**Hand-over after the visit: palletizing robot arm**

The customer packs bagged and boxed goods. Staff stack pallets by hand over two shifts, and he wants that lifting gone. He needs a floor-mounted, four-axis jointed robot arm that takes layers from a conveyor and builds pallets around itself. We expect to sell 300 a year.

**Work**
- Payload 180 kg, gripper included; reach 3,210 mm from the swing axis to the flange's axis.
- The load measures up to 1,200 x 800 mm in plan, centred under the flange, and must hang level everywhere.
- Pallet zone: flange face anywhere from 300 to 1,800 mm above the floor plate, at 1,500 to 2,300 mm from the swing axis.
- Swing half a turn either way; flange a full turn either way.
- Speeds: swing 115, the two arm joints 100 and 105, flange 360 degrees a second.
- Repeats within 0.5 mm.

**Site**
- Fences stand close by: whatever sticks out behind the arm may sweep no further than 1,250 mm from the swing axis.
- The hall's crane allows 1,300 kg.
- 0 to 45 °C, carton dust, some splashing: IP54.

**What it must fit**
- An anchored steel floor plate with eight M20 threads, at (±200, ±285) and (±285, ±200) mm from the swing axis.
- Grippers to ISO 9409-1-100-6-M8, pilot 63 H7, pin 8 H7.
- A separate control cabinet, three-phase 200 V, 6.2 kVA. Its leads end in plugs for MIL-DTL-5015 shells 36 (power) and 28 (signals).
- Two air lines of 8 mm tube, wanted beside the gripper.

**Who makes it**
Our usual machine-building trade: sheet and welding shops, gear cutters, forges, iron, steel and light-alloy foundries, plastics and rubber moulders, machining and grinding, heat treatment, electronics assembly, and catalogue suppliers of drives and bearings.

# The design

**What 180 kg at 3.2 m asks**

The load weighs 180 × 9.81 = 1,766 N. If it stays level, it loads the arm joints as if it hung at the wrist pivot. At full reach that is 2.63 m from the shoulder, or 4,650 N m before the arm's own weight. Each kilogram at the wrist adds 26 N m there, so the tip must be light.

**Design decisions**

1. **Link lengths.** The shoulder stands 300 ahead of the swing axis and 650 up. The lower arm is 1,275, the forearm 1,365, and the flange 275 ahead of the wrist pivot: 3,215 when straight. In the pallet zone the flange still gets to 2,025 high at a radius of 2,300. The elbow opens to 173°, which gives a reach of 3,210; 172° would fall about 1 mm short. Linkage and harness follow each arm's own lean, whose limits are the same either way, so the last degree moves them no further. The forearm's switch, which stands out toward the lower arm, is then still over 120° round the elbow from it.

2. **Keeping the load level.** A driven wrist joint would have to hold 1,766 × 0.275 = 486 N m and carry its motor at the tip. Two parallelograms do it without a motor: turret, lower arm, curved link and bell crank; then bell crank, forearm, upper rod and wrist. The lower crank is 557 long and stays 21° or more from its dead line. The upper is 374 long and stays 17° away, where its lever is 110 mm and the load puts 4.4 kN in the rod. With the arm right back, the bell crank sweeps 1,127 behind the swing axis; a much longer crank would meet the fence.

3. **Where the elbow's drive sits.** A motor at the shoulder could work the forearm through a third rod. The elbow opens from 38° to 173°, so that rod would come within 22.5° of its dead line at full reach. With a 400 crank it would carry 3,340 / (0.4 × sin 22.5°) = 22 kN. I put reducer and motor at the elbow and accept their 85 kg there.

4. **Carrying the arm's weight.** The load alone exceeds the shoulder reducer's 4,400 N m. To match the 6,230 N m that the springs below give, a counterweight on a 0.6 m tail would need 6,230 / (9.81 × 0.6) = 1,060 kg, which the crane limit rules out. A spring balancer pulls on a lug 152 from the shoulder axis instead.
   - Three nests of three springs give 107.5 N/mm over a 189 stroke, from 23.6 to 43.9 kN. At 95° forward that is 43.9 kN × 142 mm = 6,230 N m.
   - I estimate that the drive keeps at most 3,420 N m, with the arm 36° forward. Two such nests would leave about 5,000 at 75° forward, over the rating.
   - The highest wire stress is about 840 MPa, in wire of 1,900 MPa.

5. **Four drives.** Each is a servo motor with brake and absolute encoder on a cycloidal reducer, whose main bearings carry the joint.

| Axis | Ratio | Motor at full speed | Need | Drive rated / peak |
|---|---|---|---|---|
| Swing | 154 | 2,950 rpm | about 3,000 kg m² loaded: 2.6 rad/s² at peak | 3,100 / 7,800 N m |
| Shoulder | 171 | 2,850 rpm | 3,420 N m (estimate) | 4,400 / 11,000 N m |
| Elbow | 159 | 2,783 rpm | load 2,410 + wrist 480 + forearm, rod and cables about 450 = 3,340 N m | 4,400 / 11,000 N m |
| Flange | 57 | 3,420 rpm | 180 × (1.2² + 0.8²) / 12 = 31 kg m²: 21 rad/s² at peak | 220 / 660 N m |

   The large motors run to 3,000 rpm, the wrist's to 5,000. The reducers' tilting moments go to their supplier for confirmation.

6. **Iron below, aluminium above.** The base is cast iron. Turret, lower arm and linkage are ductile iron, but forearm, wrist housing and upper rod are A356. The lower arm is a box of 267 x 198 with 15 walls, set to one side so that the forearm folds past it.

7. **Pivots without play.** With plain bushes, 0.05 mm of play at each end of the rod and the link could move the flange up or down by as much as 0.38 mm when the load reverses. All six pivots of the linkage therefore have preloaded taper rollers, back to back. Aluminium grows away from steel, so the outer rings start 0.05 tight there. On the 90 mm rings that lasts 0.05 / (90 × 10⁻⁵) = 56 K of warming. With the widest seat (+0.0175) and the smallest ring (−0.018) only 0.0145 is left, which lasts 16 K.

8. **A full half turn, with a stop.** A fixed 60 buffer meeting a 45 post at radius 305 would cost 10° each way. The stop pin slides 62 either way in a slotted dog, so it meets the post just past the half turn.

9. **Cables and air.** Twelve lines rise through an 82 bore in the swing axis, which is why that reducer is hollow and its motor drives through a gear pair. In the base, 1,380 mm of harness takes the half turn, 130° a metre. Eight clamps with rubber liners hold the lines. Past the elbow, the wrist's share runs inside the forearm.

**Making 300 a year**

- Ten sand castings, milled and bored: no die pays at this number. They carry 3 mm of stock on most machined faces. Bell crank, curved link and upper rod have draft toward the parting, and the hollow castings have windows that also let the cores out.
- The three aluminium castings are hardened to T6 before machining. The foundry tests the hardness of every wrist housing and delivers none under 75 Brinell.
- Pins, covers, spacers and flanges: turned, running seats ground.
- Swing gears: hobbed, rims induction-hardened.
- Covers, clamps and brackets: laser-cut, bent where needed. Yoke and rod eye: milled from plate.
- Springs: coiled, ground at the ends, peened and preset. Gaskets: die-cut foam. Clamp liners: moulded rubber.
- Bought: motors, reducers, bearings, seals, connectors, switches, air fittings, drain filter, screws.

**Assembly and service**

1. Fit stop, swing reducer and centre gear to the base, then turret, cable tube and swing motor.
2. Fit the shoulder drive and the lower arm.
3. Build the balancer on the bench and close its lid under a press; from then on the springs are captive. Hang it on its trunnions and push in the eye pin.
4. Add the link bracket, then the forearm with its drive, the bell crank and the curved link.
5. Add the wrist, built on the bench, and the upper rod. Pick a shim for each pivot cover as it goes on, here and in step 4.
6. Lay the harness, close the covers, bed the floor sheet in sealant, fill grease and zero the axes with pins.

For service, two jack screws through the balancer's lid take the pull off the eye pin. The connector panel comes out with its cable clamp.

**Check against the brief**

| Target | Verdict |
|---|---|
| 180 kg payload | Static torque met by estimate: shoulder at 78% of its rating, elbow at 76%; to be tested. Fatigue of castings and springs is still to be worked out |
| Reach 3,210 | Met by geometry: 3,210 with the elbow opened to 173° |
| 1,200 x 800 load | Met for flange torque: 21 rad/s² at peak |
| Level load | Met by geometry at every position; the links' give is to be tested |
| Pallet zone 300 to 1,800 | Met; 2,025 at the far edge, and at the near edge the elbow closes to 41°, within its 38° |
| Half turn of swing, full turn of flange | Met: ±180° and ±360° |
| Speeds | Met by motor speed; acceleration to be tested |
| Repeats within 0.5 | To be tested |
| Rear sweep 1,250 | Met: 1,127 |
| 1,300 kg | Met: 1,150 |
| 0 to 45 °C | Not met yet: at its loosest, the forearm's 90 mm ring seat loses its grip at about 36 °C, so it needs a tighter fit or a closer tolerance; whole robot to be tested |
| IP54 | To be tested, with the drain. Past a loose floor sheet carton dust could get into the base's cable room and settle on the sockets' live backs, so the sheet is bedded in sealant and the room drains through a disc of sintered bronze with pores of 0.04 |
| 200 V, 6.2 kVA | Voltage met; mean power to be tested over a cycle |
| Floor plate, gripper, plugs, air | Met; the gripper's M8 threads are only 9.5 deep, so its screws must be chosen to suit |
| 300 a year | Met by the processes chosen |

**Trade-offs I accept, and open points**

- The swing gears' teeth are not ground. Their 0.24 backlash is worth 0.24 / 125 / 40 × 3,210 = 0.15 mm at full reach.
- Not accepted, but open: the middle springs keep only 46 mm above solid with the lower arm right forward. The spring standard asks 45 under static load, but 68 of springs that cycle. The others fall short too, so coils and wire must be recalculated before release.
- A runaway swing bends the stop post, which is then renewed. Whether it stops the loaded arm is open: post and weld must be sized for 0.5 × 3,000 × 2.0² = 6 kJ, less what the brake takes.
- With the lower arm right back, the harness bends on only about eight diameters of its thickest lead.
- The wrist housing relies on its T6 temper, which the foundry proves by hardness on every casting.

design.py (build123d, millimetres) builds the pieces and their assembly, and ends with product, the parts list, where each made piece names the folder of its shop programs. Its other words: bodies: what moves as one, the first standing still; joins: how the copies of a body hold; joints: a tree, each at 0 in the pose drawn; loops: pins that close a linkage; couples: gears, screws, belts and cables; followers: pushed along until they touch; springs: their two ends; cables: drawn only; order: each copy with the way it comes from, and how far; show: about six seconds of the product at work; stands: false if it is held, hung or bolted down; mounted: what a wall, door or bench holds; pushed: stays until it is moved on; carries: the load of its use; yearly: how many are made in a year; spec: the ratings, loads, sizes and flows of such a product; drives: what moves each axis; tools: tool points with their payload; tolerances: datums, sizes and fits that matter, by piece. Part 1 of 5:

FILE: design.py
"""Four-axis palletizing robot, 180 kg at a reach of 3210. The arm points to -X;"near" is the -Y side."""

import contextlib
import functools
import math
from collections import defaultdict, namedtuple

from build123d import *


def polar(radius, degrees, centre=(0, 0)):
    return (centre[0] + radius * math.cos(math.radians(degrees)), centre[1] + radius * math.sin(math.radians(degrees)))


def circle_of(radius, count, first=0, centre=(0, 0)):
    return [polar(radius, first + 360 * k / count, centre) for k in range(count)]


def four(u, v, centre=(0, 0)):
    return [(centre[0] + a * u, centre[1] + b * v) for a, b in ((1, 1), (-1, 1), (-1, -1), (1, -1))]


def moved(points, centre, degrees=0):
    c, s = math.cos(math.radians(degrees)), math.sin(math.radians(degrees))
    return [(centre[0] + u * c - v * s, centre[1] + u * s + v * c) for u, v in points]


def three_groups(radius, count, step, first, centre=(0, 0)):
    """Output screws of a cycloidal reducer: three groups, one on each post of the carrier."""
    return [polar(radius, first + 120 * g + step * (k - (count - 1) / 2), centre) for g in range(3) for k in range(count)]


# ---------------------------------------------------------------- axes and links, (x, z)
SHOULDER = (-300, 650)
LOWER_ARM, FOREARM = 1275, 1365  # axis to axis
WRIST_OFFSET = 275  # wrist pivot to the flange's axis
LINK_CRANK, ROD_CRANK = (500, 245), (-310, 210)  # short sides of the two parallelograms
LEAN, DIP = 26, 6.3
ARM_RANGE, FOREARM_RANGE = (-95, 41), (-117, 17)  # from upright; from the horizon
ELBOW = polar(LOWER_ARM, 90 - LEAN, SHOULDER)
WRIST = polar(FOREARM, 180 + DIP, ELBOW)
LINK_FOOT = (SHOULDER[0] + LINK_CRANK[0], SHOULDER[1] + LINK_CRANK[1])
TRUNNION = (282, 637)
LUG = (152, 2)  # the balancer's pin, on the lower arm: set so that the pull passes through the shoulder with the arm just back of upright
BALANCER_Y = -136

STOCK = 3  # left on castings where they are machined
SLIP = 0.04  # off the diameter of a pilot or pin
LEAD = 1  # lead-in chamfer
EDGE_BREAK = 0.3  # on the cut edges of castings and of plates too large to tumble
REAM_ROOM = 0.6  # drilled beyond a reamer's tip
PITCH = {3: 0.5, 4: 0.7, 5: 0.8, 6: 1, 8: 1.25, 10: 1.5, 12: 1.75, 16: 2, 20: 2.5}
CLEARANCE = {3: 3.4, 4: 4.5, 5: 5.5, 6: 6.6, 8: 9, 10: 11, 12: 13.5, 16: 17.5, 20: 22}
HEAD = {3: 5.5, 4: 7, 5: 8.5, 6: 10, 8: 13, 10: 16, 12: 18, 16: 24, 20: 30}  # ISO 4762
CLAMP_HOLE = 8  # castings are screwed to the machine's plate through these

# Reducers: z = 0 is the seat of the case's flange, the output looks up. back: length of the spigot; high: to the output face.
Reducer = namedtuple("Reducer", "d spigot flange back high output screw case_holes holes ratio input posts kg rated face_seal")
WAIST = Reducer(452, 390, 52, 60, 84, 400, 12, circle_of(211, 16, 8), {16: circle_of(162, 20)}, 40, 120, 0, 118, 3100, 286)
WAIST_DRAIN_Z, WAIST_GREASE_WAYS = -36, circle_of(100, 3, 30)  # grease goes in at the turret, down through carrier and discs, and out by a plug at the foot of the case
WAIST_OUTPUT_HOLES = [WAIST.holes[16][k] for k in (*range(12, 20), 0, 1, 2, 7)]  # none under the pinion and the pedestal
WAIST_SUNK_HOLES, WAIST_SUNK = [WAIST.holes[16][k] for k in (3, 6)], 19  # two more lie under the motor's flange
SHOULDER_GEAR = Reducer(370, 330, 30, 32, 79, 290, 10, circle_of(175, 24, 7.5), {12: three_groups(115, 7, 10.5, 52), 16: three_groups(87, 2, 18, 52)}, 171, 54, 52, 64, 4400, 90)
ELBOW_GEAR = Reducer(325, 284, 26, 48, 62, 262, 10, circle_of(152, 24, 7.5), {10: three_groups(116, 5, 9.5, -25), 16: three_groups(87, 2, 20, -25)}, 159, 54, -25, 57, 4900, 90)
WRIST_GEAR = Reducer(174, 128, 16, 20, 55, 104, 8, [polar(79, a + b) for a in (45, 135, 225, 315) for b in (-9, 9)], {8: circle_of(40, 6, 15)}, 57, 30, 15, 6.5, 410, 50)
DOWELS = {WAIST.d: (polar(162, 171), 12, 30), WRIST_GEAR.d: (polar(40, 285), 6, 16)}  # by reducer: place in the carrier, diameter and length of the pin that clocks its link; it is pressed into the link on the bench, so the main bearings bear no press
DOWEL_FIT, DOWEL_PLAY, DOWEL_POSITION = 0.012, 0.03, 0.1  # the shank is m6
PILOT_DEPTH = 4  # an output stands this deep in its link
MOTOR_WALL = 33  # the motor's screws end blind in it
MOTOR_GAP = MOTOR_WALL + 5  # from a reducer's back to its motor's flange: wall and grease room
# Motors: z = 0 is the flange's face, the shaft points down.
Motor = namedtuple("Motor", "square body rear_d length spigot screw holes shaft shaft_length key end_screw kg")
BIG_MOTOR = Motor(176, 205, 130, 239, 114.3, 12, circle_of(100, 4, 45), 35, 70, (10, 8, 50), 8, 28)
SMALL_MOTOR = Motor(100, 125, 84, 181, 95, 8, circle_of(57.5, 4, 45), 19, 55, (6, 6, 32), 6, 5.2)
MOTOR_SPIGOT, MOTOR_FLANGE, SHAFT_COLLAR = 8, 16, 12
MODULE, PINION_TEETH, GEAR_TEETH, BACKLASH = 2.5, 26, 100, 0.12
SWING_MOTOR_ANGLE = 81  # midway between two output screws
SWING_MOTOR = polar(MODULE * (PINION_TEETH + GEAR_TEETH) / 2, SWING_MOTOR_ANGLE)

# ---------------------------------------------------------------- passive pivots: two taper roller bearings back to back
Bearing = namedtuple("Bearing", "bore od width inner outer corner roller rollers angle lean apex middle")
Pivot = namedtuple("Pivot", "bearing shank seal eye cover_d cover_screw cover_holes end_holes abutment")  # seal: also the least shoulder that clears the cage; abutment: the inner rings' largest, the outer rings' least
LINK_PIVOT = Pivot(Bearing(40, 68, 19, 19, 14.5, 1, 6.6, 22, 13.856, 12.358, -114.304, 126.157), 48, 65, 74, 104, 5, circle_of(44, 8), circle_of(13, 3), (46, 60))  # 32008
MAIN_PIVOT = Pivot(Bearing(50, 90, 21.75, 20, 17, 1.5, 9.4, 20, 15.996, 14.12, -127.99, 143.474), 60, 85, 90, 132, 6, circle_of(55, 6), circle_of(18, 4), (58, 80))  # 30210
SEAL_WIDTH, TIGHT_IN_IRON, TIGHT_IN_ALLOY = 8, 0.025, 0.05  # the outer rings' seats: N7, and R7 in aluminium, which grows away from them when warm
SHIM = 0.5  # under each cover: picked in steps of 0.025, so that the spigot nips the outer rings and their spacer by 0.05
BEARING_IN, BEARING_END = 10, 16  # from the eye's two faces to the inner rings
BOSS, EYE_GAP = 40, 2  # a pin's boss; air between boss and eye
EYE_R, HUB_R = 54, 66
COVER_THICK, SEAL_COVER_THICK, END_WASHER, END_SCREW = 4, 10, 8, 6
PIN_FLANGE_D, PIN_FLANGE, PIN_HOLES, PIN_INNER_HOLES = 92, 8, circle_of(36, 6, 0), circle_of(16, 6, 30)
WRIST_FLANGE_D, WRIST_FLANGE = 132, 12
WRIST_PIN_HOLES, WRIST_PIN_SMALL_HOLES = circle_of(55, 6, 7), circle_of(58, 6, 45)
STUB_FLANGE_D, STUB_FLANGE, STUB_PILOT, STUB_HOLES = 124, 14, (50, 5), circle_of(48, 6, 0)

# ---------------------------------------------------------------- covers and clamps
SHEET, STRAP, PLATE = 2, 3, 5
GASKET_FREE, GASKET, LIMITER_D = 3, 2, {5: 7, 6: 9}  # closed-cell foam, squeezed down to a steel sleeve round each screw
ACCESS_COVER, ACCESS_HOLES, ACCESS_WINDOW = (90, 140, 20), four(33, 56), (58, 90, 22)
BASE_COVER, BASE_COVER_HOLES, BASE_WINDOW = (120, 88, 8), [*four(52, 36), (0, 36), (0, -36)], (84, 52, 14)
BOX_COVER, BOX_COVER_HOLES, BOX_WINDOW = (108, 112, 8), four(46, 48), (76, 82, 10)
PANEL, PANEL_WINDOW = (300, 108, 8), (264, 76, 12)
PANEL_HOLES = [(u, v) for u in (-141, 0, 141) for v in (-46, 46)]
SLEEVE_D, RISER_SLEEVE_D, BOOT = 60, 74, (96, 66)  # fabric: on the arm; in the base; the boot on the turret, and its height
STRAP_WIDE, STRAP_IN, STRAP_SPAN, STRAP_SCREW = 66, 61, 112, 5
STRAP_HOLES = [(u, v) for u in (-47, 47) for v in (-22, 0, 22)]
# Two rubber liners in each strap grip every cable by itself
LINER, LINER_LONG = STRAP_IN + 1, 32
LANE_RING, LANE_CORNERS = circle_of(16, 7, 90), four(20, 20)
LANES = {"swing power": (15, LANE_CORNERS[3]), "swing encoder": (7, LANE_CORNERS[0]), "shoulder power": (15, LANE_CORNERS[2]), "shoulder encoder": (7, LANE_CORNERS[1]), "elbow power": (15, (0, 0)), "elbow encoder": (7, LANE_RING[3]),
         "wrist power": (9, LANE_RING[5]), "wrist encoder": (7, LANE_RING[6]), "tool": (9, LANE_RING[0]), "air 1": (8, LANE_RING[1]), "air 2": (8, LANE_RING[2]), "switch": (5, LANE_RING[4])}
TUBE_BUSH, TUBE_BUSH_LIP = (83, 26), (94, 5)  # diameter and length

# ================================================================ modelling words
WAYS = {"+X": (1, 0, 0), "-X": (-1, 0, 0), "+Y": (0, 1, 0), "-Y": (0, -1, 0), "+Z": (0, 0, 1), "-Z": (0, 0, -1)}
UP, DOWN = (Align.CENTER, Align.CENTER, Align.MIN), (Align.CENTER, Align.CENTER, Align.MAX)


def point(side, at, uv):
    """uv on the plane square to that axis; u and v are the other two of x, y, z."""
    p = list(uv)
    p.insert("XYZ".index(side[-1]), at)
    return Vector(*p)


def frame(side, at, uv=(0, 0)):
    """A place whose z looks toward that side."""
    return Plane(point(side, at, uv), x_dir=(0, 1, 0) if side[1] == "X" else (1, 0, 0), z_dir=WAYS[side]).location


def across(axis, at):
    return {"X": Plane.YZ.offset(at), "Y": Plane.XZ.offset(-at), "Z": Plane.XY.offset(at)}[axis]


def closed(bends):
    edges = []
    for (a, middle, b), (c, _, _) in zip(bends, bends[1:] + bends[:1]):
        if middle is not None:
            edges.append(Edge.make_three_point_arc(a, middle, b))
        if (c - b).length > 1e-5:
            edges.append(Edge.make_line(b, c))
    return Face(Wire(edges))


def outline(*corners):
    """A face through corners (u, v) or (u, v, radius)."""
    spots, bends = [Vector(c[0], c[1]) for c in corners], []
    for k, p in enumerate(spots):
        r = corners[k][2] if len(corners[k]) > 2 else 0
        a, b = (spots[k - 1] - p).normalized(), (spots[(k + 1) % len(spots)] - p).normalized()
        half = math.radians(a.get_angle(b)) / 2
        bends.append((p + a * (r / math.tan(half)), p + (a + b).normalized() * (r / math.sin(half) - r) if r else None, p + b * (r / math.tan(half))))
    return closed(bends)


def belt(*wheels):
    """The face inside a belt that runs anticlockwise round circles (u, v, radius); a negative radius is a hollow."""
    normals, bends = [], []
    for (u, v, r), (p, q, s) in zip(wheels, wheels[1:] + wheels[:1]):
        normals.append(math.degrees(math.atan2(q - v, p - u) - math.acos((r - s) / math.hypot(p - u, q - v))))
    for k, (u, v, r) in enumerate(wheels):
        a = normals[k - 1]
        turn = (normals[k] - a) % 360 - (360 if r < 0 else 0)
        bends.append(tuple(Vector(*polar(r, a + turn * f, (u, v))) for f in (0, 0.5, 1)))
    return closed(bends)


def disc(d, centre=(0, 0)):
    return Face(Wire.make_circle(d / 2, Plane((*centre, 0))))


def oblong(w, h, r, centre=(0, 0)):
    return outline(*[(*p, r) for p in four(w / 2, h / 2, centre)])


def between(u0, u1, v0, v1, r=0):
    return outline((u0, v0, r), (u1, v0, r), (u1, v1, r), (u0, v1, r))


def slab(axis, low, high, shape, edge=0, mode=Mode.ADD):
    """Extrudes the shape along an axis; edge rounds both ends, or (low end, high end)."""
    with BuildPart(mode=Mode.PRIVATE) as body:
        with BuildSketch(across(axis, low)):
            add(shape)
        extrude(amount=high - low, dir=WAYS["+" + axis])
        for end, r in zip((0, -1), edge if isinstance(edge, tuple) else (edge, edge)):
            if r:
                fillet(body.faces().filter_by(getattr(Axis, axis)).sort_by(getattr(Axis, axis))[end].edges(), r)
    add(body.part, mode=mode)


def tapered(start, end, shape, draft):
    """The shape at y = start, drawn along Y to end with draft."""
    with BuildPart(mode=Mode.PRIVATE) as body:
        with BuildSketch(Plane.XZ):
            add(shape)
        extrude(amount=abs(end - start), taper=draft)
    return (body.part if end < start else body.part.mirror(Plane.XZ)).moved(Pos(0, start, 0)).solid()


def drafted(low, parting, high, shape, edge=0, draft=1.5):
    """Extrudes the shape along Y both ways from the mould's parting."""
    with BuildPart(mode=Mode.PRIVATE) as body:
        add([tapered(parting, end, shape, draft) for end in (low, high)])
        for end, r in zip((0, -1), edge if isinstance(edge, tuple) else (edge, edge)):
            if r:
                fillet(body.faces().filter_by(Axis.Y).sort_by(Axis.Y)[end].edges(), r)
    add(body.part)


def pocket(mouth, floor, shape, draft=10, edge=3):
    """A drafted pocket along Y with a round floor edge."""
    with BuildPart(mode=Mode.PRIVATE) as room:
        add(tapered(mouth, floor, shape, draft))
        if edge:
            fillet(room.faces().filter_by(Axis.Y).sort_by(Axis.Y)[-1 if floor > mouth else 0].edges(), edge)
    add(room.part, mode=Mode.SUBTRACT)


def lofted(axis, sections, ruled=False, mode=Mode.ADD):
    """Lofts through (place along the axis, shape)."""
    add(Solid.make_loft([across(axis, at) * shape.outer_wire() for at, shape in sections], ruled), mode=mode)


def turned(*profile, at=Location(), mode=Mode.ADD):
    """Revolves corners (r, z) or (r, z, radius) about the z of a place."""
    add(at * Solid.revolve(Plane.XZ * outline(*profile), 360, Axis.Z), mode=mode)


def blend(part, radius, where=lambda middle: True):
    """Fillets the seams that the last feature made."""
    seams = [e for e in part.edges(Select.NEW) if where(e @ 0.5)]
    fillet(seams, radius)


# Machined features. side: where the tool comes from; top, floor and at: coordinates along that axis.
Seat = namedtuple("Seat", "side centre d top floor open fit", defaults=(0, False))  # open: the diameter that is already free; fit: H7, with a chamfered "mouth", or the "lead" alone
Pad = namedtuple("Pad", "side centre w h top floor")
Slot = namedtuple("Slot", "side points top floor")  # 20 wide, from one point to the other
Holes = namedtuple("Holes", "side at points d depth kind pitch", defaults=("drill", None))  # drill, tap (blind), nut (tapped through), ream, spot (flat floor)


def tap_depths(m, depth, pitch=None):
    """Tap drill, and how deep it goes."""
    pitch = pitch or PITCH[m]
    return round(m - pitch + 0.01, 1), depth + 3 * pitch


def reamer_drill(d):
    return d - (0.3 if d <= 13 else 0.5)


def cutter(cut):
    """What a machined feature takes away."""
    if isinstance(cut, (Pad, Slot)):
        floor = oblong(cut.w, cut.h, 10, cut.centre) if isinstance(cut, Pad) else belt(*[(*p, 10) for p in cut.points])
        return [Solid.extrude(across(cut.side[1], cut.floor) * floor, point(cut.side, cut.top - cut.floor, (0, 0)))]
    if isinstance(cut, Seat):
        r, deep = cut.d / 2, abs(cut.top - cut.floor)
        mouth = [(r, -LEAD), (r + LEAD, 0)] if cut.fit in ("mouth", "lead") else [(r, 0)]
        profile, places = [(0, -deep), *[(r, -deep)] * (cut.fit != "lead"), *mouth, (0, 0)], [frame(cut.side, cut.top, cut.centre)]
    else:
        r, floor = cut.d / 2, [(0, -cut.depth), (cut.d / 2, -cut.depth)]
        if cut.kind == "tap":
            core, drilled = tap_depths(cut.d, cut.depth, cut.pitch)
            floor = [(0, -drilled - 0.3 * core), (core / 2, -drilled), (core / 2, -cut.depth), (r, -cut.depth)]
        elif cut.kind == "ream":
            core, drilled = reamer_drill(cut.d), cut.depth + REAM_ROOM
            floor = [(0, -drilled - 0.3 * core), (core / 2, -drilled), (core / 2, -cut.depth), (r, -cut.depth)]
        elif cut.kind != "spot":
            floor = [(0, -cut.depth - 0.3 * cut.d), (r, -cut.depth)]
        profile, places = [*floor, (r, 0), (0, 0)], [frame(cut.side, cut.at, p) for p in cut.points]
    tool = Solid.revolve(Plane.XZ * outline(*profile), 360, Axis.Z)
    return [tool.moved(place) for place in places]


def machine(cuts):
    """Faces and seats first, then the holes."""
    for holes in (False, True):
        if tools := [tool for cut in cuts if isinstance(cut, Holes) == holes for tool in cutter(cut)]:
            add(tools, mode=Mode.SUBTRACT)


def toward(side, at, amount):
    return at + amount * (1 if side[0] == "+" else -1)


def faced(side, centre, d, at, open=0):
    return Seat(side, centre, d, toward(side, at, STOCK), at, open)


def bored(side, centre, d, top, floor, mouth=True):
    """An H7 seat in a cored hole."""
    return Seat(side, centre, d, top, floor, d - 2 * STOCK, "mouth" if mouth else True)


def eye_cuts(pivot, centre, seal_face, cover_face, outside, tight=TIGHT_IN_IRON):
    """An eye for two bearings and a seal, bored from the cover's side in one holding."""
    side, back = ("+Y", "-Y") if cover_face > seal_face else ("-Y", "+Y")
    b, cored = pivot.bearing, pivot.seal - 2 * STOCK
    step = toward(side, seal_face, BEARING_IN + b.width - b.outer)
    return [faced(back, centre, outside, seal_face, cored), faced(side, centre, outside, cover_face, cored),
            Seat(side, centre, b.od - tight, cover_face, step, cored, "mouth"), bored(side, centre, pivot.seal, step, toward(side, seal_face, LEAD / 2), False),
            Seat(back, centre, pivot.seal, seal_face, toward(side, seal_face, LEAD), cored, "lead"),
            Holes(side, cover_face, moved(pivot.cover_holes, centre), pivot.cover_screw, 2 * pivot.cover_screw + 2, "tap")]


def port(side, at, centre, depth):
    """A grease port, M10 x 1."""
    return Holes(side, at, [centre], 10, depth, "nut", 1)


def motor_seat_cuts(centre, face):
    """Pilot, face and screws of a large motor that comes from +Y."""
    cored = BIG_MOTOR.spigot - 2 * STOCK
    return [bored("-Y", centre, BIG_MOTOR.spigot, face - MOTOR_WALL, face + STOCK, False), faced("+Y", centre, 244, face, cored),
            Seat("+Y", centre, BIG_MOTOR.spigot, face, face - LEAD, cored, "lead"), Holes("+Y", face, moved(BIG_MOTOR.holes, centre), BIG_MOTOR.screw, 22, "tap")]


def boss_cuts(side, centre, at, flange_d=PIN_FLANGE_D, shank=LINK_PIVOT.shank, holes={8: PIN_HOLES}, inside=2 * EYE_R + 8):
    """A boss for a flanged pin."""
    back, inner = ("+Y" if side == "-Y" else "-Y"), toward(side, at, -BOSS)
    return [faced(side, centre, flange_d + 2, at, shank - 2 * STOCK), faced(back, centre, inside, inner, shank - 2 * STOCK), bored(side, centre, shank, at, inner),
            *[Holes(side, at, moved(points, centre), m, 2 * m + 2, "tap") for m, points in holes.items()]]


# ================================================================ base
BASE_TOP, BASE_R, BASE_WALL = 195, 228, 20
FOOT_R, FOOT_FLAT, FOOT_Z, PAD_TOP = 380, 335, (8, 24), 28
FLOOR_BOLTS, FLOOR_BOLT_LENGTH, FLOOR_WASHER = four(200, 285) + four(285, 200), 55, 3
SIDE_BOX, SIDE_BOX_TOP = (68, 368), 144  # half width, reach
REAR_BOX, REAR_BOX_HALF, REAR_BOX_TOP, NECK_HALF = (388, 512), 208, 138, 128
REAR_BOX_PAD, EARTH_BOSS = (84, 340, 10), (0, 183)
BASE_COVER_Z, BOX_COVER_AT, PANEL_Z = 58, (450, 68), 80
STOP_AT, STOP_HOLES = (0, -305), four(48, 36)
SWITCH_HOLES, GLAND_AT = [(-20, 0), (20, 0)], (345, -85)
SWING_ZERO, SWING_LUG_Z = polar(250, 45), (150, 190)  # a pin through the deck into a lug of the base sets axis 1
FLOOR_SHEET_D, FLOOR_SHEET_HOLES = 476, circle_of(228, 8, 22.5)  # closes the cable room and carries the harness's loop
DRAIN_AT, DRAIN_D, DRAIN_FILTER = (-60, 0), 12, (20, 3)  # a hole in that sheet, inside the loop, and the filter disc over it
BASE_CLAMPING = [(-318, -70), (-318, 70), (-100, -322), (-100, 322), (100, -322), (100, 322), (520, -175), (520, 175)]


@functools.cache
def base_casting():
    with BuildPart() as base:
        turned((0, FOOT_Z[0]), (292, FOOT_Z[0]), (292, FOOT_Z[1]), (BASE_R + 3, 105, 150), (BASE_R, BASE_TOP + STOCK), (0, BASE_TOP + STOCK))
        slab("Z", FOOT_Z[0], SIDE_BOX_TOP, oblong(2 * SIDE_BOX[0], 2 * SIDE_BOX[1], 6), (0, 5))
        blend(base, 14, lambda p: p.Z > FOOT_Z[1] + 1)
        tee = [(0, NECK_HALF), (REAR_BOX[0], NECK_HALF, 20), (REAR_BOX[0], REAR_BOX_HALF, 6), (REAR_BOX[1], REAR_BOX_HALF, 6)]
        slab("Z", FOOT_Z[0], REAR_BOX_TOP, outline(*[(c[0], -c[1], *c[2:]) for c in tee], *tee[::-1]), (0, 5))
        blend(base, 14, lambda p: p.Z > FOOT_Z[1] + 1)
        with BuildSketch(mode=Mode.PRIVATE) as foot:
            Circle(FOOT_R - 2)
            Rectangle(2 * FOOT_FLAT, 2 * FOOT_FLAT + 14, mode=Mode.INTERSECT)
            add(between(200, REAR_BOX[1] + 16, -REAR_BOX_HALF + 2, REAR_BOX_HALF - 2, 10))
        slab("Z", FOOT_Z[0], FOOT_Z[1] - 1, foot.sketch)
        blend(base, 4, lambda p: p.Z > FOOT_Z[1] - 2 and p.X > 300)
        slab("Z", 1, 11, between(280, 432, -276, 276, 10))
        for turn in range(4):
            slab("Z", -STOCK, FOOT_Z[0] + 6, outline(*[(*p, r) for p, r in zip(moved([(345, -130), (384, -62), (384, 62), (345, 130)], (0, 0), 45 + 90 * turn), (6, 90, 90, 6))]))
            slab("Z", -STOCK, FOOT_Z[0] + 4, belt(*[(*p, 29) for p in moved([(200, 285), (285, 200)], (0, 0), 90 * turn)]))
            slab("Z", FOOT_Z[0] + 2, PAD_TOP + STOCK, belt(*[(*p, 30) for p in moved([(285, 200), (200, 285), (125, 225), (225, 125)], (0, 0), 90 * turn)]), (0, 3))
        slab("X", -BASE_R - 5, -BASE_R + 6, oblong(28, 22, 5, EARTH_BOSS), (2, 0))
        slab("Z", REAR_BOX_TOP - 5, REAR_BOX_TOP + 3, oblong(*REAR_BOX_PAD, (sum(REAR_BOX) / 2, 0)), (0, 2))
        slab("Z", *SWING_LUG_Z, belt((*SWING_ZERO, 21), (*polar(205, 45), 36)), 3)
        # the cable room: drum, side boxes and rear box are one hollow
        turned((0, -10), (215, -10), (215, 26, 6), (258, 26, 6), (BASE_R - BASE_WALL, 95, 60), (BASE_R - BASE_WALL, 140, 10), (WAIST.spigot / 2 - STOCK, 155), (WAIST.spigot / 2 - STOCK, 210), (0, 210), mode=Mode.SUBTRACT)
        slab("Z", 28, SIDE_BOX_TOP - 26, oblong(2 * SIDE_BOX[0] - 28, 2 * SIDE_BOX[1] - 32, 12), 6, Mode.SUBTRACT)
        room = [(0, NECK_HALF - 14), (REAR_BOX[0] + 14, NECK_HALF - 14, 30), (REAR_BOX[0] + 14, REAR_BOX_HALF - 16, 8), (REAR_BOX[1] - 16, REAR_BOX_HALF - 16, 8)]
        slab("Z", 22, REAR_BOX_TOP - 14, outline(*[(c[0], -c[1], *c[2:]) for c in room], *room[::-1]), 6, Mode.SUBTRACT)
        slab("Y", -SIDE_BOX[1] - 5, SIDE_BOX[1] + 5, oblong(*BASE_WINDOW, (0, BASE_COVER_Z + 2)), mode=Mode.SUBTRACT)
        slab("Y", -REAR_BOX_HALF - 5, REAR_BOX_HALF + 5, oblong(*BOX_WINDOW, BOX_COVER_AT), mode=Mode.SUBTRACT)
        slab("X", REAR_BOX[1] - 30, REAR_BOX[1] + 5, oblong(*PANEL_WINDOW, (0, PANEL_Z)), mode=Mode.SUBTRACT)
    return base.part


BASE_CUTS = [
    *[Seat("-Z", p, 272, -STOCK, 0) for p in circle_of(345, 4, 45)],
    faced("+Z", (0, 0), 2 * BASE_R + 8, BASE_TOP, WAIST.spigot - 2 * STOCK),
    bored("+Z", (0, 0), WAIST.spigot, BASE_TOP, 148),
    *[faced("+Z", p, 42, PAD_TOP) for p in FLOOR_BOLTS],
    Holes("+Z", PAD_TOP, FLOOR_BOLTS, CLEARANCE[20], PAD_TOP + 1),
    Holes("+Z", PAD_TOP + STOCK, circle_of(343, 4, 47.5), 16, PAD_TOP + 4, "nut"),  # jacking screws
    Holes("+Z", PAD_TOP + STOCK, circle_of(343, 4, 42.5), 12, PAD_TOP + 4, "ream"),  # floor dowels
    Holes("+Z", FOOT_Z[1] - 1, BASE_CLAMPING, CLAMP_HOLE, 18),
    Holes("+Z", BASE_TOP, WAIST.case_holes, WAIST.screw, 26, "tap"),
    Holes("+Z", SWING_LUG_Z[1], [SWING_ZERO], 20, 41, "ream"),
    Holes("+Z", SIDE_BOX_TOP, moved(STOP_HOLES, STOP_AT), 10, 28, "nut"),
    *[Holes(side, toward(side, 0, SIDE_BOX[1]), moved(BASE_COVER_HOLES, (0, BASE_COVER_Z)), 5, 10, "tap") for side in ("-Y", "+Y")],
    *[Holes(side, toward(side, 0, REAR_BOX_HALF), moved(BOX_COVER_HOLES, BOX_COVER_AT), 5, 10, "tap") for side in ("-Y", "+Y")],
    Holes("+Z", REAR_BOX_TOP, [GLAND_AT], 12, 15, "nut", 1.5),
    Holes("-X", -BASE_R - 5, [EARTH_BOSS], 6, 12, "tap"),  # for the site's earth lead
    Holes("+X", REAR_BOX[1], moved(PANEL_HOLES, (0, PANEL_Z)), 5, 10, "tap"),
    Holes("+X", BASE_R + 5, [(0, BASE_TOP + WAIST_DRAIN_Z)], 14, 40),  # to the reducer's drain plug
    Holes("-Z", FOOT_Z[0], FLOOR_SHEET_HOLES, 5, 12, "tap"),
]


def make_base():
    with BuildPart() as base:
        add(base_casting())
        machine(BASE_CUTS)
    return base.part


# ================================================================ turret
DECK_Z, BOSS_R, BOSS_TOP = (275, 328), 188, 368
GEAR_ROOM = (270, 332)  # diameter, ceiling
PINION_ROOM = (78, 287)  # diameter and floor: it is blind, so the carrier's O-ring has a face all round
TUBE_D, TUBE_BORE = 90, 82
DRUM_R, DRUM_BORE_R, DRUM_Y, DRUM_SEAM = 208, 190, (-55, 85), 24
SHOULDER_SEAT = 5  # the reducer's flange lies here
SHOULDER_MOTOR_Y = SHOULDER_SEAT + SHOULDER_GEAR.back + MOTOR_GAP
CHEEK_GAPS, CHEEK, CHEEK_TOP = {"-Y": 128, "+Y": 206}, 32, 735  # from the balancer's rod
CHEEKS = {side: toward(side, BALANCER_Y, gap + CHEEK) for side, gap in CHEEK_GAPS.items()}  # outer faces
CHEEK_ROOTS, HAUNCH = {"-Y": (0, 200), "+Y": (146, 254)}, (32, 440)  # toe and heel; each root flares on its far side
BRACKET_BOLTS = [(x, toward(side, y, -13)) for side, y in CHEEKS.items() for x in (268, 304)]
BRACKET_PINS, BRACKET_PIN = [(286, toward(side, y, -CHEEK / 2)) for side, y in CHEEKS.items()], (10, 30)  # a round pin and a diamond pin set the link bracket: places; diameter and length
CAP_D, CAP_FLANGE, CAP_BOSS, CAP_HOLES = 122, 8, 72, circle_of(51, 6, 30)
SHOULDER_ZERO = (-180, -101)  # a pin through the lugs of turret and lower arm sets the arm upright
TURRET_LUG = moved([SHOULDER_ZERO], SHOULDER)[0]
# Four swivel hoist rings M20 lift the robot, on four slings from a spreader, with the lower arm 36 back and the stop pin in the middle of its slot: the centre of mass is then within 30 of the middle of the four
DECK_LUGS, DECK_LUG_Y, DECK_LUG_Z = (-72, 140), -306, 304
FAR_LUG_Y = 268
CAP_STOCK = {"-Y": DECK_LUG_Y, "+Y": CHEEKS["+Y"] + STOCK}  # the casting lies on the lugs and the near boss while its far side is milled
DECK_CLAMP_HOLES = [(-128, -222), (-78, -222)]
DOG_HOLES = [(-207, 128), (-150, 195), (-40, 238), (40, 238), (130, 210)]
ARM_STOP_HOLES = [(-208, 432), (-158, 458)]
LEDGE_HOLE, PEDESTAL_HOLE = (-205, 300), (-138, 470)  # for cable clips
GEAR_PORTS, DRUM_PORT = [(-60, -85), (70, -75)], (SHOULDER[0], SHOULDER[1] - 108)
TURRET_CLAMPING = [(205, 150), (-95, 232), (60, -228), (235, -200)]
CHEEK_CLAMPING = [(235, 420), (235, 520)]


@functools.cache
def turret_casting():
    with BuildPart() as turret:
        slab("Z", *DECK_Z, outline((-228, 208, 12), (-228, -60, 30), (-240, -140, 14), (-182, -146, 14), (-139, -203, 20), (-139, -248, 10), (-112, -262, 10), (-112, -290, 8), (200, -290, 8), (262, -240, 20), (262, 120, 30), (140, 255, 30), (-150, 255, 30)), (0, 4))
        for x in DECK_LUGS:
            for ends in ((DECK_LUG_Y, -262), (200, FAR_LUG_Y)):
                slab("Z", DECK_Z[0], DECK_Z[1] + 3, between(x - 38, x + 38, *ends, 5), (0, 3))
        slab("Z", DECK_Z[0] - 5, 315, between(DECK_LUGS[0] + 40, DECK_LUGS[1] - 52, DECK_LUG_Y - 20, -266, 8), (0, 3), Mode.SUBTRACT)  # the deck is relieved between the near lugs
        slab("Z", DECK_Z[0], DECK_Z[0] + 12, between(-14, 32, -288, -256, 5), (0, 2))
        slab("Z", 308, DECK_Z[1] - 2, outline((-152, -170), (-152, -268, 8), (-90, -268), (-90, -170)))  # ledge of the cable clamp
        slab("Z", 306, DECK_Z[1] - 2, between(-226, -140, 180, 335, 16), 4)
        slab("Z", DECK_Z[0] + 10, BOSS_TOP + STOCK, disc(2 * BOSS_R), (0, 2))
        blend(turret, 8)
        slab("Z", DECK_Z[0] + 10, BOSS_TOP + STOCK, oblong(184, 184, 26, SWING_MOTOR))
        # the pedestal leans forward from the deck and carries the drum
        with BuildPart(mode=Mode.PRIVATE) as pedestal:
            slab("Y", DRUM_Y[0], 205, outline((-215, 300), (-262, 316, 30), (-379, 415, 150), (-423, 507, 150), (-503, 630, 100), (-470, 720), (-300, 720), (-128, 560), (-116, 380, 200), (-114, 300)))
            slab("X", -520, -90, outline((DRUM_Y[0], 290), (205, 290), (205, 345, 20), (112, 450, 160), (DRUM_Y[1] - 2, 600, 200), (DRUM_Y[1] - 2, 730), (DRUM_Y[0], 730)), mode=Mode.INTERSECT)
            fillet(pedestal.faces().sort_by(Axis.Y)[0].edges().filter_by(lambda e: 305 < (e @ 0.5).Z < 700 and (e @ 0.5).X < -200), 8)
        add(pedestal.part)
        turned((0, 0), (DRUM_R, 0, 5), (DRUM_R - 2, 100, 40), (DRUM_R - 40, DRUM_Y[1] - DRUM_Y[0], 20), (0, DRUM_Y[1] - DRUM_Y[0]), at=frame("+Y", DRUM_Y[0] - 1, SHOULDER))
        slab("Y", DRUM_Y[0] - 2, 0, belt((*TURRET_LUG, 27), (-420, 525, 22), (-440, 586, 10), (-508, 588, 8)), 4)
        blend(turret, 8, lambda p: p.Y > DRUM_Y[0] + 9)
        turned(*four(3, 1.5, (DRUM_R - 3.4, DRUM_SEAM)), at=frame("+Y", 0, SHOULDER))
        # two cheeks carry the balancer's trunnions and the link bracket
        for side, y in CHEEKS.items():
            (toe, heel), (near, far) = CHEEK_ROOTS[side], sorted((y, toward(side, y, -CHEEK)))
            cheek = outline((toe - 16, 315), (heel, 315), (264, 347, 6), (268, 475, 200), (338, 600, 90), (336, CHEEK_TOP + STOCK, 5), (250, CHEEK_TOP + STOCK, 5), (250, 708, 6), (205, 690, 50), (toe, 345, 40))
            slab("Y", near, far, cheek, 4)
            with BuildPart(mode=Mode.PRIVATE) as haunch:
                slab("X", -50, 300, outline((far - 10, 315), (far + HAUNCH[0], 315), (far - 10, HAUNCH[1])))
                slab("Y", near, far + HAUNCH[0], cheek, mode=Mode.INTERSECT)
            add(haunch.part)
            slab("Y", *sorted((toward(side, y, -6), CAP_STOCK[side])), disc(CAP_D + 2, TRUNNION))
        slab("Y", DECK_LUG_Y - 5, CHEEKS["+Y"] + 5, disc(CAP_BOSS - 2 * STOCK, TRUNNION), mode=Mode.SUBTRACT)
        # hollow of the pedestal, with its two windows
        with BuildPart(mode=Mode.PRIVATE) as room:
            slab("Y", DRUM_Y[0] + 16, 200, outline((-252, 332, 12), (-364, 426, 130), (-398, 497, 10), (-140, 497, 10), (-133, 332, 10)), 8)
            slab("X", -420, -100, outline((-60, 320), (186, 320), (186, 340, 10), (95, 443, 140), (74, 520), (-60, 520)), mode=Mode.INTERSECT)
            slab("Z", 300, BOSS_TOP + 8, disc(2 * BOSS_R + 4), (0, 8), Mode.SUBTRACT)
            slab("Z", 300, 530, between(-225, -100, -10, 68, 30), mode=Mode.SUBTRACT)  # a pillar, through which the drum is fed in the mould
            turned((0, -100), (DRUM_R + 2, -100), (DRUM_R + 2, 14, 8), (DRUM_R - 16, 34, 8), (DRUM_R - 16, 100), (0, 100), at=frame("+Y", 0, SHOULDER), mode=Mode.SUBTRACT)
        add(room.part, mode=Mode.SUBTRACT)
        slab("Y", DRUM_Y[0] - 5, 0, oblong(72, 62, 28, (-275, 393)), mode=Mode.SUBTRACT)
        blend(turret, 4, lambda p: p.Y < DRUM_Y[0] + 1)
        slab("X", -420, -300, oblong(84, 46, 18, (32, 410)), mode=Mode.SUBTRACT)
        # reducer and motor rooms
        seat, wall = SHOULDER_SEAT - STOCK, SHOULDER_MOTOR_Y - MOTOR_WALL
        turned((0, -70), (DRUM_BORE_R + 2, -70), (DRUM_BORE_R, seat), (SHOULDER_GEAR.spigot / 2 - STOCK, seat), (SHOULDER_GEAR.spigot / 2 - STOCK, wall), (BIG_MOTOR.spigot / 2 - STOCK, wall),
               (BIG_MOTOR.spigot / 2 - STOCK, SHOULDER_MOTOR_Y + STOCK), (128, SHOULDER_MOTOR_Y + STOCK, 4), (132, 110), (0, 110), at=frame("+Y", 0, SHOULDER), mode=Mode.SUBTRACT)
        for p in circle_of(112, 4, 0, SHOULDER):  # the wall is thick only round the motor's screws
            pocket(wall - 1, wall + 16, disc(94, p))
        turned((0, 260), (GEAR_ROOM[0] / 2 + 1, 260), (GEAR_ROOM[0] / 2, GEAR_ROOM[1], 6), (TUBE_D / 2 - STOCK, GEAR_ROOM[1]), (TUBE_D / 2 - STOCK, 380), (0, 380), mode=Mode.SUBTRACT)
        slab("Z", PINION_ROOM[1], 380, disc(PINION_ROOM[0], SWING_MOTOR), (2, 0), Mode.SUBTRACT)
    return turret.part


TURRET_CUTS = [
    Seat("-Z", (0, 0), WAIST.output, DECK_Z[0], DECK_Z[0] + PILOT_DEPTH, GEAR_ROOM[0], "mouth"),
    Holes("+Z", BOSS_TOP + STOCK, GEAR_PORTS + WAIST_OUTPUT_HOLES, 28, STOCK, "spot"),
    Pad("+Z", SWING_MOTOR, 186, 186, BOSS_TOP + STOCK, BOSS_TOP),
    Seat("+Z", SWING_MOTOR, BIG_MOTOR.spigot, BOSS_TOP, BOSS_TOP - MOTOR_SPIGOT - 2, PINION_ROOM[0], "mouth"),
    Holes("+Z", BOSS_TOP, WAIST_SUNK_HOLES, 26, WAIST_SUNK, "spot"),
    faced("+Z", (0, 0), 110, BOSS_TOP, TUBE_D - 2 * STOCK), bored("+Z", (0, 0), TUBE_D, BOSS_TOP, GEAR_ROOM[1]),
    *[Pad("+Z", (293, toward(side, y, -CHEEK / 2)), 110, 70, CHEEK_TOP + STOCK, CHEEK_TOP) for side, y in CHEEKS.items()],
    faced("-Y", SHOULDER, 2 * DRUM_BORE_R - 4, SHOULDER_SEAT, SHOULDER_GEAR.spigot - 2 * STOCK),
    bored("-Y", SHOULDER, SHOULDER_GEAR.spigot, SHOULDER_SEAT, SHOULDER_MOTOR_Y - MOTOR_WALL - 2),
    *motor_seat_cuts(SHOULDER, SHOULDER_MOTOR_Y),
    *[cut for side, y in CHEEKS.items() for cut in (Seat(side, TRUNNION, CAP_D + 6, CAP_STOCK[side], y, CAP_BOSS - 2 * STOCK), bored(side, TRUNNION, CAP_BOSS, y, toward(side, y, -CHEEK)), Holes(side, y, moved(CAP_HOLES, TRUNNION), 6, 14, "tap"))],
    Holes("-Z", DECK_Z[0] + PILOT_DEPTH, WAIST_OUTPUT_HOLES + WAIST_SUNK_HOLES, CLEARANCE[16], BOSS_TOP - DECK_Z[0]),
    Holes("-Z", DECK_Z[0] + PILOT_DEPTH, DOWELS[WAIST.d][:1], DOWELS[WAIST.d][1], DOWELS[WAIST.d][2] / 2, "ream"), Holes("-Z", DECK_Z[0], [SWING_ZERO], 20, 54, "ream"),
    Holes("+Z", BOSS_TOP, moved(BIG_MOTOR.holes, SWING_MOTOR), 12, 22, "tap"),
    Holes("+Z", CHEEK_TOP, BRACKET_BOLTS, 12, 28, "tap"), Holes("+Z", CHEEK_TOP, BRACKET_PINS, BRACKET_PIN[0], BRACKET_PIN[1] / 2, "ream"),
    Holes("+Z", DECK_Z[1], DECK_CLAMP_HOLES, 8, 16, "tap"),
    Holes("+Z", DECK_Z[1] - 2, [LEDGE_HOLE], 6, 22, "nut"),
    Holes("-Z", DECK_Z[0], DOG_HOLES, 12, 23, "tap"),
    Holes("-Z", DECK_Z[0], TURRET_CLAMPING, CLAMP_HOLE, 55),
    Holes("-Y", SHOULDER_SEAT, moved(SHOULDER_GEAR.case_holes, SHOULDER), SHOULDER_GEAR.screw, 23, "tap"),
    *[port("+Z", BOSS_TOP, p, 37) for p in GEAR_PORTS], port("+Y", SHOULDER_MOTOR_Y, DRUM_PORT, MOTOR_WALL + 1),
    Holes("-Y", DRUM_Y[0] - 2, [TURRET_LUG], 20, 30, "ream"),
    Holes("-Y", DRUM_Y[0], ARM_STOP_HOLES, 8, 18, "nut"), Holes("-Y", DRUM_Y[0], [PEDESTAL_HOLE], 6, 10, "tap"),
    *[Holes(side, y, [(x, DECK_LUG_Z) for x in DECK_LUGS], 20, 32, "tap") for side, y in (("-Y", DECK_LUG_Y), ("+Y", FAR_LUG_Y))],
    Holes("-Y", DECK_LUG_Y, [(x - 18, 292 if x < 0 else 318) for x in DECK_LUGS], 6, 10, "tap"),
    *[Holes(side, y, CHEEK_CLAMPING, CLAMP_HOLE, CHEEK + 2) for side, y in CHEEKS.items()],
]


def make_turret():
    with BuildPart() as turret:
        add(turret_casting())
        machine(TURRET_CUTS)
    return turret.part


# ================================================================ link bracket: bridges the balancer and carries the curved link's fork
FORK_SEAT, FORK_FAR = -268, (-139, -126)  # the pin's flange lies here; the far ear
LINK_FOOT_EYE = (FORK_SEAT + BOSS + EYE_GAP, FORK_SEAT + BOSS + EYE_GAP + LINK_PIVOT.eye)
BRACKET_FOOT = 16  # the near screws stand 66 and more under the rim: an angled key turns them from the open side
ARCH_GAP = 5
BRACKET_SEAT = (76, 22, 24)  # long, high and deep: the ledge under the near screws' heads is milled from the open side


@functools.cache
def link_bracket_casting():
    near, far, sole = CHEEKS["-Y"], CHEEKS["+Y"], CHEEK_TOP - STOCK
    with BuildPart() as bracket:
        slab("Y", near, far, belt((*LINK_FOOT, 60), (216, sole + 5, 5), (331, sole + 5, 5), (296, 790, 38)), 3)
        # the arch clears the barrel at both ends of its swing
        for tilt in (-17, 11):
            with BuildPart(mode=Mode.PRIVATE) as arch:
                slab("X", -300, 200, belt(*[(*p, LOBE_R + ARCH_GAP) for p in NESTS]))
            add(Pos(TRUNNION[0], BALANCER_Y, TRUNNION[1]) * Rot(0, -tilt, 0) * arch.part, mode=Mode.SUBTRACT)
        slab("Y", FORK_SEAT + BOSS - 1, FORK_FAR[0], belt((*LINK_FOOT, 57), (LINK_FOOT[0] + 150, LINK_FOOT[1] + 65, 45), (LINK_FOOT[0] - 150, LINK_FOOT[1] + 100, 130)), mode=Mode.SUBTRACT)
        slab("X", 100, 360, outline((FORK_FAR[1] + STOCK, 980), (FORK_FAR[1] + STOCK, 850, 12), (far - 20, 826, 30), (far + 5, 770), (far + 5, 980)), mode=Mode.SUBTRACT)
        slab("Z", sole - 5, 900, between(100, 238, FORK_SEAT + BOSS - 1, FORK_FAR[0], 4), mode=Mode.SUBTRACT)
        slab("Z", sole - 5, 900, between(100, 205, FORK_FAR[1] + STOCK, far + 20, 4), mode=Mode.SUBTRACT)
        slab("X", 100, 314, between(-170, far - CHEEK - 16, sole - 30, 796, 20), (0, 8), Mode.SUBTRACT)  # over the far lobe the bridge is an angle section
        pocket_floor = CHEEK_TOP + BRACKET_FOOT + STOCK
        slab("Y", near - 10, FORK_SEAT - STOCK, belt((*LINK_FOOT, 51), (221, pocket_floor + 5, 5), (322, pocket_floor + 5, 5), (296, 790, 30)), (0, 3), Mode.SUBTRACT)
        slab("Z", pocket_floor - STOCK, 990, between(246, 360, far - 30, far + 34, 12), mode=Mode.SUBTRACT)
        for seat in (between(256, 326, near, near + 30), between(254, 318, far - 25, far, 6)):
            slab("Z", sole + 6, pocket_floor, seat)
        slab("Y", FORK_SEAT - STOCK - 2, FORK_FAR[1] + 10, disc(LINK_PIVOT.shank - 2 * STOCK, LINK_FOOT), mode=Mode.SUBTRACT)
    return bracket.part

LINK_BRACKET_CUTS = [
    *[Pad("-Z", (275, y), 150, wide, CHEEK_TOP - STOCK, CHEEK_TOP) for y, wide in ((CHEEKS["-Y"] + CHEEK / 2, 90), (CHEEKS["+Y"] - 70, 170))],
    faced("-Y", LINK_FOOT, PIN_FLANGE_D + 2, FORK_SEAT, LINK_PIVOT.shank - 2 * STOCK),
    bored("-Y", LINK_FOOT, LINK_PIVOT.shank, FORK_SEAT, FORK_FAR[1] + STOCK + 0.5),
    Pad("-Y", (BRACKET_PINS[0][0], CHEEK_TOP + BRACKET_FOOT + BRACKET_SEAT[1] / 2), *BRACKET_SEAT[:2], CHEEKS["-Y"], CHEEKS["-Y"] + BRACKET_SEAT[2]),
    Pad("+Z", (BRACKET_PINS[1][0], CHEEKS["+Y"]), 68, 54, CHEEK_TOP + BRACKET_FOOT + STOCK, CHEEK_TOP + BRACKET_FOOT),
    Holes("-Y", FORK_SEAT, moved(PIN_HOLES, LINK_FOOT), 8, 16, "tap"),
    Holes("-Z", CHEEK_TOP, BRACKET_BOLTS, CLEARANCE[12], BRACKET_FOOT + 2 * STOCK), Holes("-Z", CHEEK_TOP, BRACKET_PINS, BRACKET_PIN[0], BRACKET_FOOT + 2 * STOCK, "ream"),
]


def make_link_bracket():
    with BuildPart() as bracket:
        add(link_bracket_casting())
        machine(LINK_BRACKET_CUTS)
    return bracket.part


# ================================================================ lower arm: z runs from the shoulder to the elbow, x to the rear
ARM_FRONT, ARM_REAR, ARM_NEAR, ARM_FAR, ARM_WALL, ARM_TOP = -153, 114, -258, -60, 15, 1130
SHOULDER_OUTPUT = SHOULDER_SEAT - SHOULDER_GEAR.high
ARM_FOOT_R, ARM_FOOT = 180, (-106, SHOULDER_OUTPUT + PILOT_DEPTH)
ELBOW_SEAT = -54  # the reducer's flange lies here, on the forearm
ELBOW_OUTPUT = ELBOW_SEAT - ELBOW_GEAR.high
ARM_HEAD_R, ARM_HEAD, HEAD_AT = 160, (-150, ELBOW_OUTPUT + PILOT_DEPTH), (0, LOWER_ARM)
HEAD_RIB, HEAD_ROOT_R, HEAD_RELIEF_R = 20, 30, 10  # every swing bends the head both ways, so its roots are blended
NOSE_R, NOSE_Y, NOSE_PORT, NOSE_PORT_SUNK = 56, -232, (-8, -26), 2
LUG_R, LUG_Y, LUG_ROOT = 46, (-218, -178), -108
EYE_PIN_D, EYE_PIN_END = 50, -82
KEEPER_HOLES = circle_of(35, 2, 60)
ARM_COVERS = [(-27, 465), (-27, 866)]
ARM_PADS, ARM_PAD_Y, ARM_PAD_HOLES = (350, 1006), -262, (-82, -10, 14)
ARM_CLAMPS = [(77, 428), (77, 928)]
ELBOW_ZERO_R = 220  # a pin through the lugs of lower arm and forearm sets axis 3
ARM_LUGS, ARM_LUG_Y = [SHOULDER_ZERO, polar(ELBOW_ZERO_R, 204, HEAD_AT)], (-130, -136)
FOOT_LUG_BACK = -96
ELBOW_DOG_X, ELBOW_DOG_HOLES = -ARM_HEAD_R - 3, [(y, LOWER_ARM) for y in (-140, -124)]
ARM_CLAMPING = [(-33, -156), (140, -99), polar(146, 30, HEAD_AT), polar(146, 135, HEAD_AT)]
ARM_WALL_CLAMPING = [(x, z + v) for x, z in ARM_COVERS for v in (-28, 0, 28)]  # in the far wall
ARM_JACK_HOLES = [(-74, -42), (-46, -91)]  # screws in these lift the foot off the reducer
CRANK_SWEEP = 69  # the bell crank's rear arm comes this far round, at full reach


def arm_section(near, bevel_x, bevel_y, inset=0):
    """The box, with a small bevel at the front and a large one at the rear."""
    front, rear, far, side, slant, r = ARM_FRONT + inset, ARM_REAR - inset, ARM_FAR - inset, near + inset, 0.4 * inset, 12 - inset / 3
    return outline((front, far, r), (front, bevel_y + slant, r), (bevel_x + slant, side, 2 * r), (40 - slant, side, 2 * r), (rear, near + 68 + slant, 2 * r), (rear, far, r))


def crank_relief(offset):
    return outline(*moved([(-200, -offset), (900, -offset), (900, 400), (-200, 400)], HEAD_AT, -CRANK_SWEEP))


@functools.cache
def lower_arm_casting():
    flare = [(-110, NOSE_Y + 2, -80, -166), (0, NOSE_Y, -78, -174), (110, -238, -82, -190), (200, -247, -100, -216), (290, -255, -116, -226), (380, ARM_NEAR, -118, -228)]
    with BuildPart() as arm:
        lofted("Z", [(z, arm_section(*row)) for z, *row in flare])
        slab("Z", flare[-1][0], ARM_TOP, arm_section(*flare[-1][1:]), (0, 4))
        # two scoops open the foot to the reducer's screws and leave a front rib and a nose
        slab("Y", -300, 0, outline((-131, -200), (200, -200), (200, 176), (70, 165), (-10, 140, 30), (-10, 40, 22), (NOSE_R, 22, 8), (NOSE_R, -NOSE_R, 50), (-NOSE_R, -NOSE_R, 55), (-NOSE_R, 114, 22), (-131, 114, 22)), mode=Mode.SUBTRACT)
        slab("X", -160, -120, outline((-300, 10), (-176, 10), (-112, -52), (0, -52), (0, -200), (-300, -200)), mode=Mode.SUBTRACT)
        slab("Y", ARM_FOOT[1], 0, disc(2 * DRUM_BORE_R + 4), mode=Mode.SUBTRACT)
        slab("Y", *ARM_FOOT, belt((0, 0, ARM_FOOT_R), (ARM_REAR - 24, 200, 20), (ARM_FRONT + 24, 200, 20)), (4, 2))
        blend(arm, 4, lambda p: abs(p.Y - ARM_FOOT[0]) < 0.01)
        slab("Y", ARM_FOOT[0] + 2, ARM_FOOT[1], belt((*LUG, LUG_R), (0, 0, 110)))
        slab("Y", LUG_ROOT, ARM_FOOT[0] + 10, disc(2 * LUG_R - 10, LUG))
        with BuildPart(mode=Mode.PRIVATE) as lug:
            slab("Y", NOSE_Y - 4, LUG_Y[1], belt((*LUG, LUG_R), (86, 62, -42), (0, -14, 38), (80, -86, -42)), (0, 4))
            slab("Z", -120, 80, outline((-60, NOSE_Y + 14), (36, NOSE_Y + 3, 20), (100, LUG_Y[0] - STOCK, 60), (220, LUG_Y[0] - STOCK), (220, -300), (-60, -300)), mode=Mode.SUBTRACT)
        add(lug.part)
        slab("Y", ARM_LUG_Y[0], FOOT_LUG_BACK, belt((*ARM_LUGS[0], 27), (-130, -100, 20), (-144, -50, 10)), 4)
        slab("Y", ARM_FOOT[0] - 1, ARM_FOOT[0] + 1.5, belt((-46, -78, 2), (2, -89, 2)), mode=Mode.SUBTRACT)  # edge of the screws' pad
        # the head, and its flare to the rear
        slab("Y", -300, -176, crank_relief(78), mode=Mode.SUBTRACT)
        blend(arm, 4, lambda p: p.Y < -177)
        slab("X", ARM_FRONT, ARM_REAR, outline((-130, 1118), (-76, 1118), (-76, ARM_TOP - 2), (-107, ARM_TOP + 5, HEAD_ROOT_R), (-115, 1172), (-130, 1172)), 4)
        slab("Y", ARM_HEAD[1], 0, disc(2 * ARM_HEAD_R + 24, HEAD_AT), (HEAD_RELIEF_R, 0), Mode.SUBTRACT)
        slab("Y", *ARM_HEAD, belt((*HEAD_AT, ARM_HEAD_R), (ARM_FRONT + 22, 1090, 20), (ARM_REAR - 20, 930, 16), (130, 1030, 24)), (4, 2))
        slab("Y", -172, ARM_HEAD[1] - 2, outline((60, 900), (ARM_REAR - 2, 900), (156, 1010, 60), (158, 1185, 12), (112, ARM_TOP - 2, 20), (60, ARM_TOP - 2)), 4)
        slab("X", ARM_FRONT, ARM_FRONT + HEAD_RIB, outline((-140, 1118), (-222, 1118), (-222, ARM_TOP - 2), (-195, ARM_TOP + 4, HEAD_ROOT_R), (-148, 1245), (-140, 1245)), 4)
        slab("Y", ARM_LUG_Y[1], ARM_HEAD[1] - 2, belt((*ARM_LUGS[1], 26), (-150, 1140, 5), (-145, 1245, 5)), 4)
        slab("X", ELBOW_DOG_X, -ARM_HEAD_R + 8, oblong(34, 26, 4, (-131, LOWER_ARM)))
        slab("Y", ARM_HEAD[0] - STOCK, ARM_HEAD[0] + 5, disc(STUB_FLANGE_D + 4, HEAD_AT))
        for z in ARM_PADS:
            slab("Y", ARM_PAD_Y, ARM_NEAR + 16, between(-96, 28, z - 14, z + 14, 13), (2, 0))
        for z in (166, 186):
            slab("X", ARM_FRONT - 9, ARM_FRONT + 6, disc(16, (ARM_FAR - 16, z)), (3, 0))
        # hollow
        with BuildPart(mode=Mode.PRIVATE) as room:
            lofted("Z", [(z, arm_section(*row, ARM_WALL)) for z, *row in flare[2:]])
            slab("Z", flare[-1][0], ARM_TOP - ARM_WALL, arm_section(*flare[-1][1:], ARM_WALL))
            slab("Y", -300, 0, outline((-200, 0), (200, 0), (200, 194), (-20, 160), (-200, 130)), mode=Mode.SUBTRACT)
            slab("Y", -300, -176 + ARM_WALL, crank_relief(78 + ARM_WALL), mode=Mode.SUBTRACT)
            slab("Y", ARM_HEAD[1] - ARM_WALL, 0, disc(2 * (ARM_HEAD_R + 12 + ARM_WALL), HEAD_AT), mode=Mode.SUBTRACT)
            slab("Y", ARM_FOOT[1] - ARM_WALL - 4, 0, disc(2 * (DRUM_BORE_R + 2 + ARM_WALL)), mode=Mode.SUBTRACT)
        add(room.part, mode=Mode.SUBTRACT)
        slab("X", ARM_FRONT - 5, ARM_FRONT + 25, oblong(56, 72, 20, (-128, 190)), mode=Mode.SUBTRACT)
        blend(arm, 4, lambda p: p.X < ARM_FRONT + 1)
        for p in ARM_COVERS:
            slab("Y", ARM_NEAR - 5, ARM_NEAR + 25, oblong(*ACCESS_WINDOW, p), mode=Mode.SUBTRACT)
        slab("Y", NOSE_Y + 22, 0, disc(64), (8, 0), Mode.SUBTRACT)
        slab("Z", -NOSE_R - 5, -NOSE_R + 10, oblong(28, 52, 13, (4, -148)), (0, 3), Mode.SUBTRACT)
        slab("Y", EYE_PIN_END - 160, EYE_PIN_END - STOCK, disc(EYE_PIN_D - 2 * STOCK, LUG), mode=Mode.SUBTRACT)
    return arm.part


ARM_FOOT_FACE, ARM_HEAD_FACE = ARM_FOOT[0] + 1, ARM_HEAD[0] + 1
LOWER_ARM_CUTS = [
    Seat("+Y", (0, 0), SHOULDER_GEAR.output, ARM_FOOT[1], SHOULDER_OUTPUT, 64, "mouth"),
    Seat("+Y", HEAD_AT, ELBOW_GEAR.output, ARM_HEAD[1], ELBOW_OUTPUT, 0, "mouth"),
    faced("-Y", HEAD_AT, STUB_FLANGE_D + 8, ARM_HEAD[0]), Seat("-Y", HEAD_AT, STUB_PILOT[0], ARM_HEAD[0], ARM_HEAD[0] + STUB_PILOT[1] + 1, 0, "mouth"),
    faced("-Y", LUG, 2 * LUG_R + 2, LUG_Y[0], EYE_PIN_D - 2 * STOCK), bored("-Y", LUG, EYE_PIN_D, LUG_Y[0], EYE_PIN_END),
    *[Holes("-Y", ARM_FOOT[0], points, HEAD[m] + 2, 1, "spot") for m, points in SHOULDER_GEAR.holes.items()],
    *[Holes("-Y", ARM_HEAD[0], moved(points, HEAD_AT), HEAD[m] + 2, 1, "spot") for m, points in ELBOW_GEAR.holes.items()],
    *[Holes("+Y", SHOULDER_OUTPUT, points, CLEARANCE[m], 33) for m, points in SHOULDER_GEAR.holes.items()],
    *[Holes("+Y", ELBOW_OUTPUT, moved(points, HEAD_AT), CLEARANCE[m], 35) for m, points in ELBOW_GEAR.holes.items()],
    Holes("-Y", ARM_HEAD[0], moved(STUB_HOLES, HEAD_AT), 10, 20, "tap"),
    Holes("-Y", LUG_Y[0], moved(KEEPER_HOLES, LUG), 6, 14, "tap"),
    *[Holes("-Y", ARM_NEAR, moved(ACCESS_HOLES, p), 6, ARM_WALL + 1, "nut") for p in ARM_COVERS],
    Holes("-Y", ARM_PAD_Y, [(x, z) for x in ARM_PAD_HOLES for z in ARM_PADS], 8, 17, "tap"),
    Holes("+Y", FOOT_LUG_BACK, ARM_LUGS[:1], 20, 36, "ream"), Holes("+Y", ARM_HEAD[1] - 2, ARM_LUGS[1:], 20, 24, "ream"),
    Holes("-X", ELBOW_DOG_X, ELBOW_DOG_HOLES, 5, 11, "tap"),
    Holes("-Y", NOSE_Y, [NOSE_PORT], 22, NOSE_PORT_SUNK, "spot"), port("-Y", NOSE_Y + NOSE_PORT_SUNK, NOSE_PORT, 28),
    Holes("-Y", ARM_FOOT[0], ARM_JACK_HOLES[:1], 20, 1, "spot"), Holes("+Y", SHOULDER_OUTPUT, ARM_JACK_HOLES, 8, 33, "nut"),
    Holes("-Y", ARM_FOOT[0], ARM_CLAMPING[:2], CLAMP_HOLE, 37), Holes("-Y", ARM_HEAD[0], ARM_CLAMPING[2:], CLAMP_HOLE, 39),
    Holes("+Y", ARM_FAR, ARM_WALL_CLAMPING, CLAMP_HOLE, ARM_WALL + 1),
]


def make_lower_arm():
    with BuildPart() as arm:
        add(lower_arm_casting())
        machine(LOWER_ARM_CUTS)
    return arm.part


# ================================================================ forearm: runs from the elbow along -x
FORE_NEAR, FORE_WALL, ROOT_R, ROOT_FAR = -50, 12, 165, 75
FORE_EYE, TIP = (FORE_NEAR, FORE_NEAR + MAIN_PIVOT.eye), (-FOREARM, 0)
FORE_ROWS = [(-FOREARM, 36, 58, 56), (-790, 57, 94, 93), (-335, 70, 126, 122), (-150, 72, 144, 156), (-60, 72, 152, 152)]  # x, far face, top, bottom
ELBOW_MOTOR_Y = ELBOW_SEAT + ELBOW_GEAR.back + MOTOR_GAP
FORE_BAND, FORE_BAND_Y, FORE_COVER = (-786, -632), -54, (-700, 3)
FORE_HOLES, FORE_LUG = [(-380, 5), (-280, 5)], polar(ELBOW_ZERO_R, 195.5)
FORE_WINDOWS = [(-440, 0, 110, 70, 24), (-945, 0, 110, 60, 24)]  # for the wrist's cables, on the far side
TIP_PAD_Y, TIP_PAD_HOLES = 53, [(-1069, z) for z in (-20, 20)]  # of the last cable clamp before the wrist
FORE_PAD_Y, FORE_PAD_HOLES = 78, [(-317, 70), (-277, 70)]  # of the cable clamp
FORE_SWITCH_AT, FORE_SWITCH_TILT, FORE_SWITCH_Y = (-141, 165), 20, -53
FORE_SWITCH_HOLES = moved(SWITCH_HOLES, FORE_SWITCH_AT, FORE_SWITCH_TILT)
FORE_CLAMPING = four(14, 26, FORE_COVER) + FORE_HOLES  # in the far wall
ROOT_PORTS = [(0, -108), (0, 108)]


def forearm_section(far, top, bottom, near=FORE_NEAR, inset=0):
    return between(near + inset, far - inset, inset - bottom, top - inset, 18 - inset)


def forearm_row(x):
    (x0, *a), (x1, *b) = next(pair for pair in zip(FORE_ROWS, FORE_ROWS[1:]) if x <= pair[1][0])
    return [u + (v - u) * (x - x0) / (x1 - x0) for u, v in zip(a, b)]
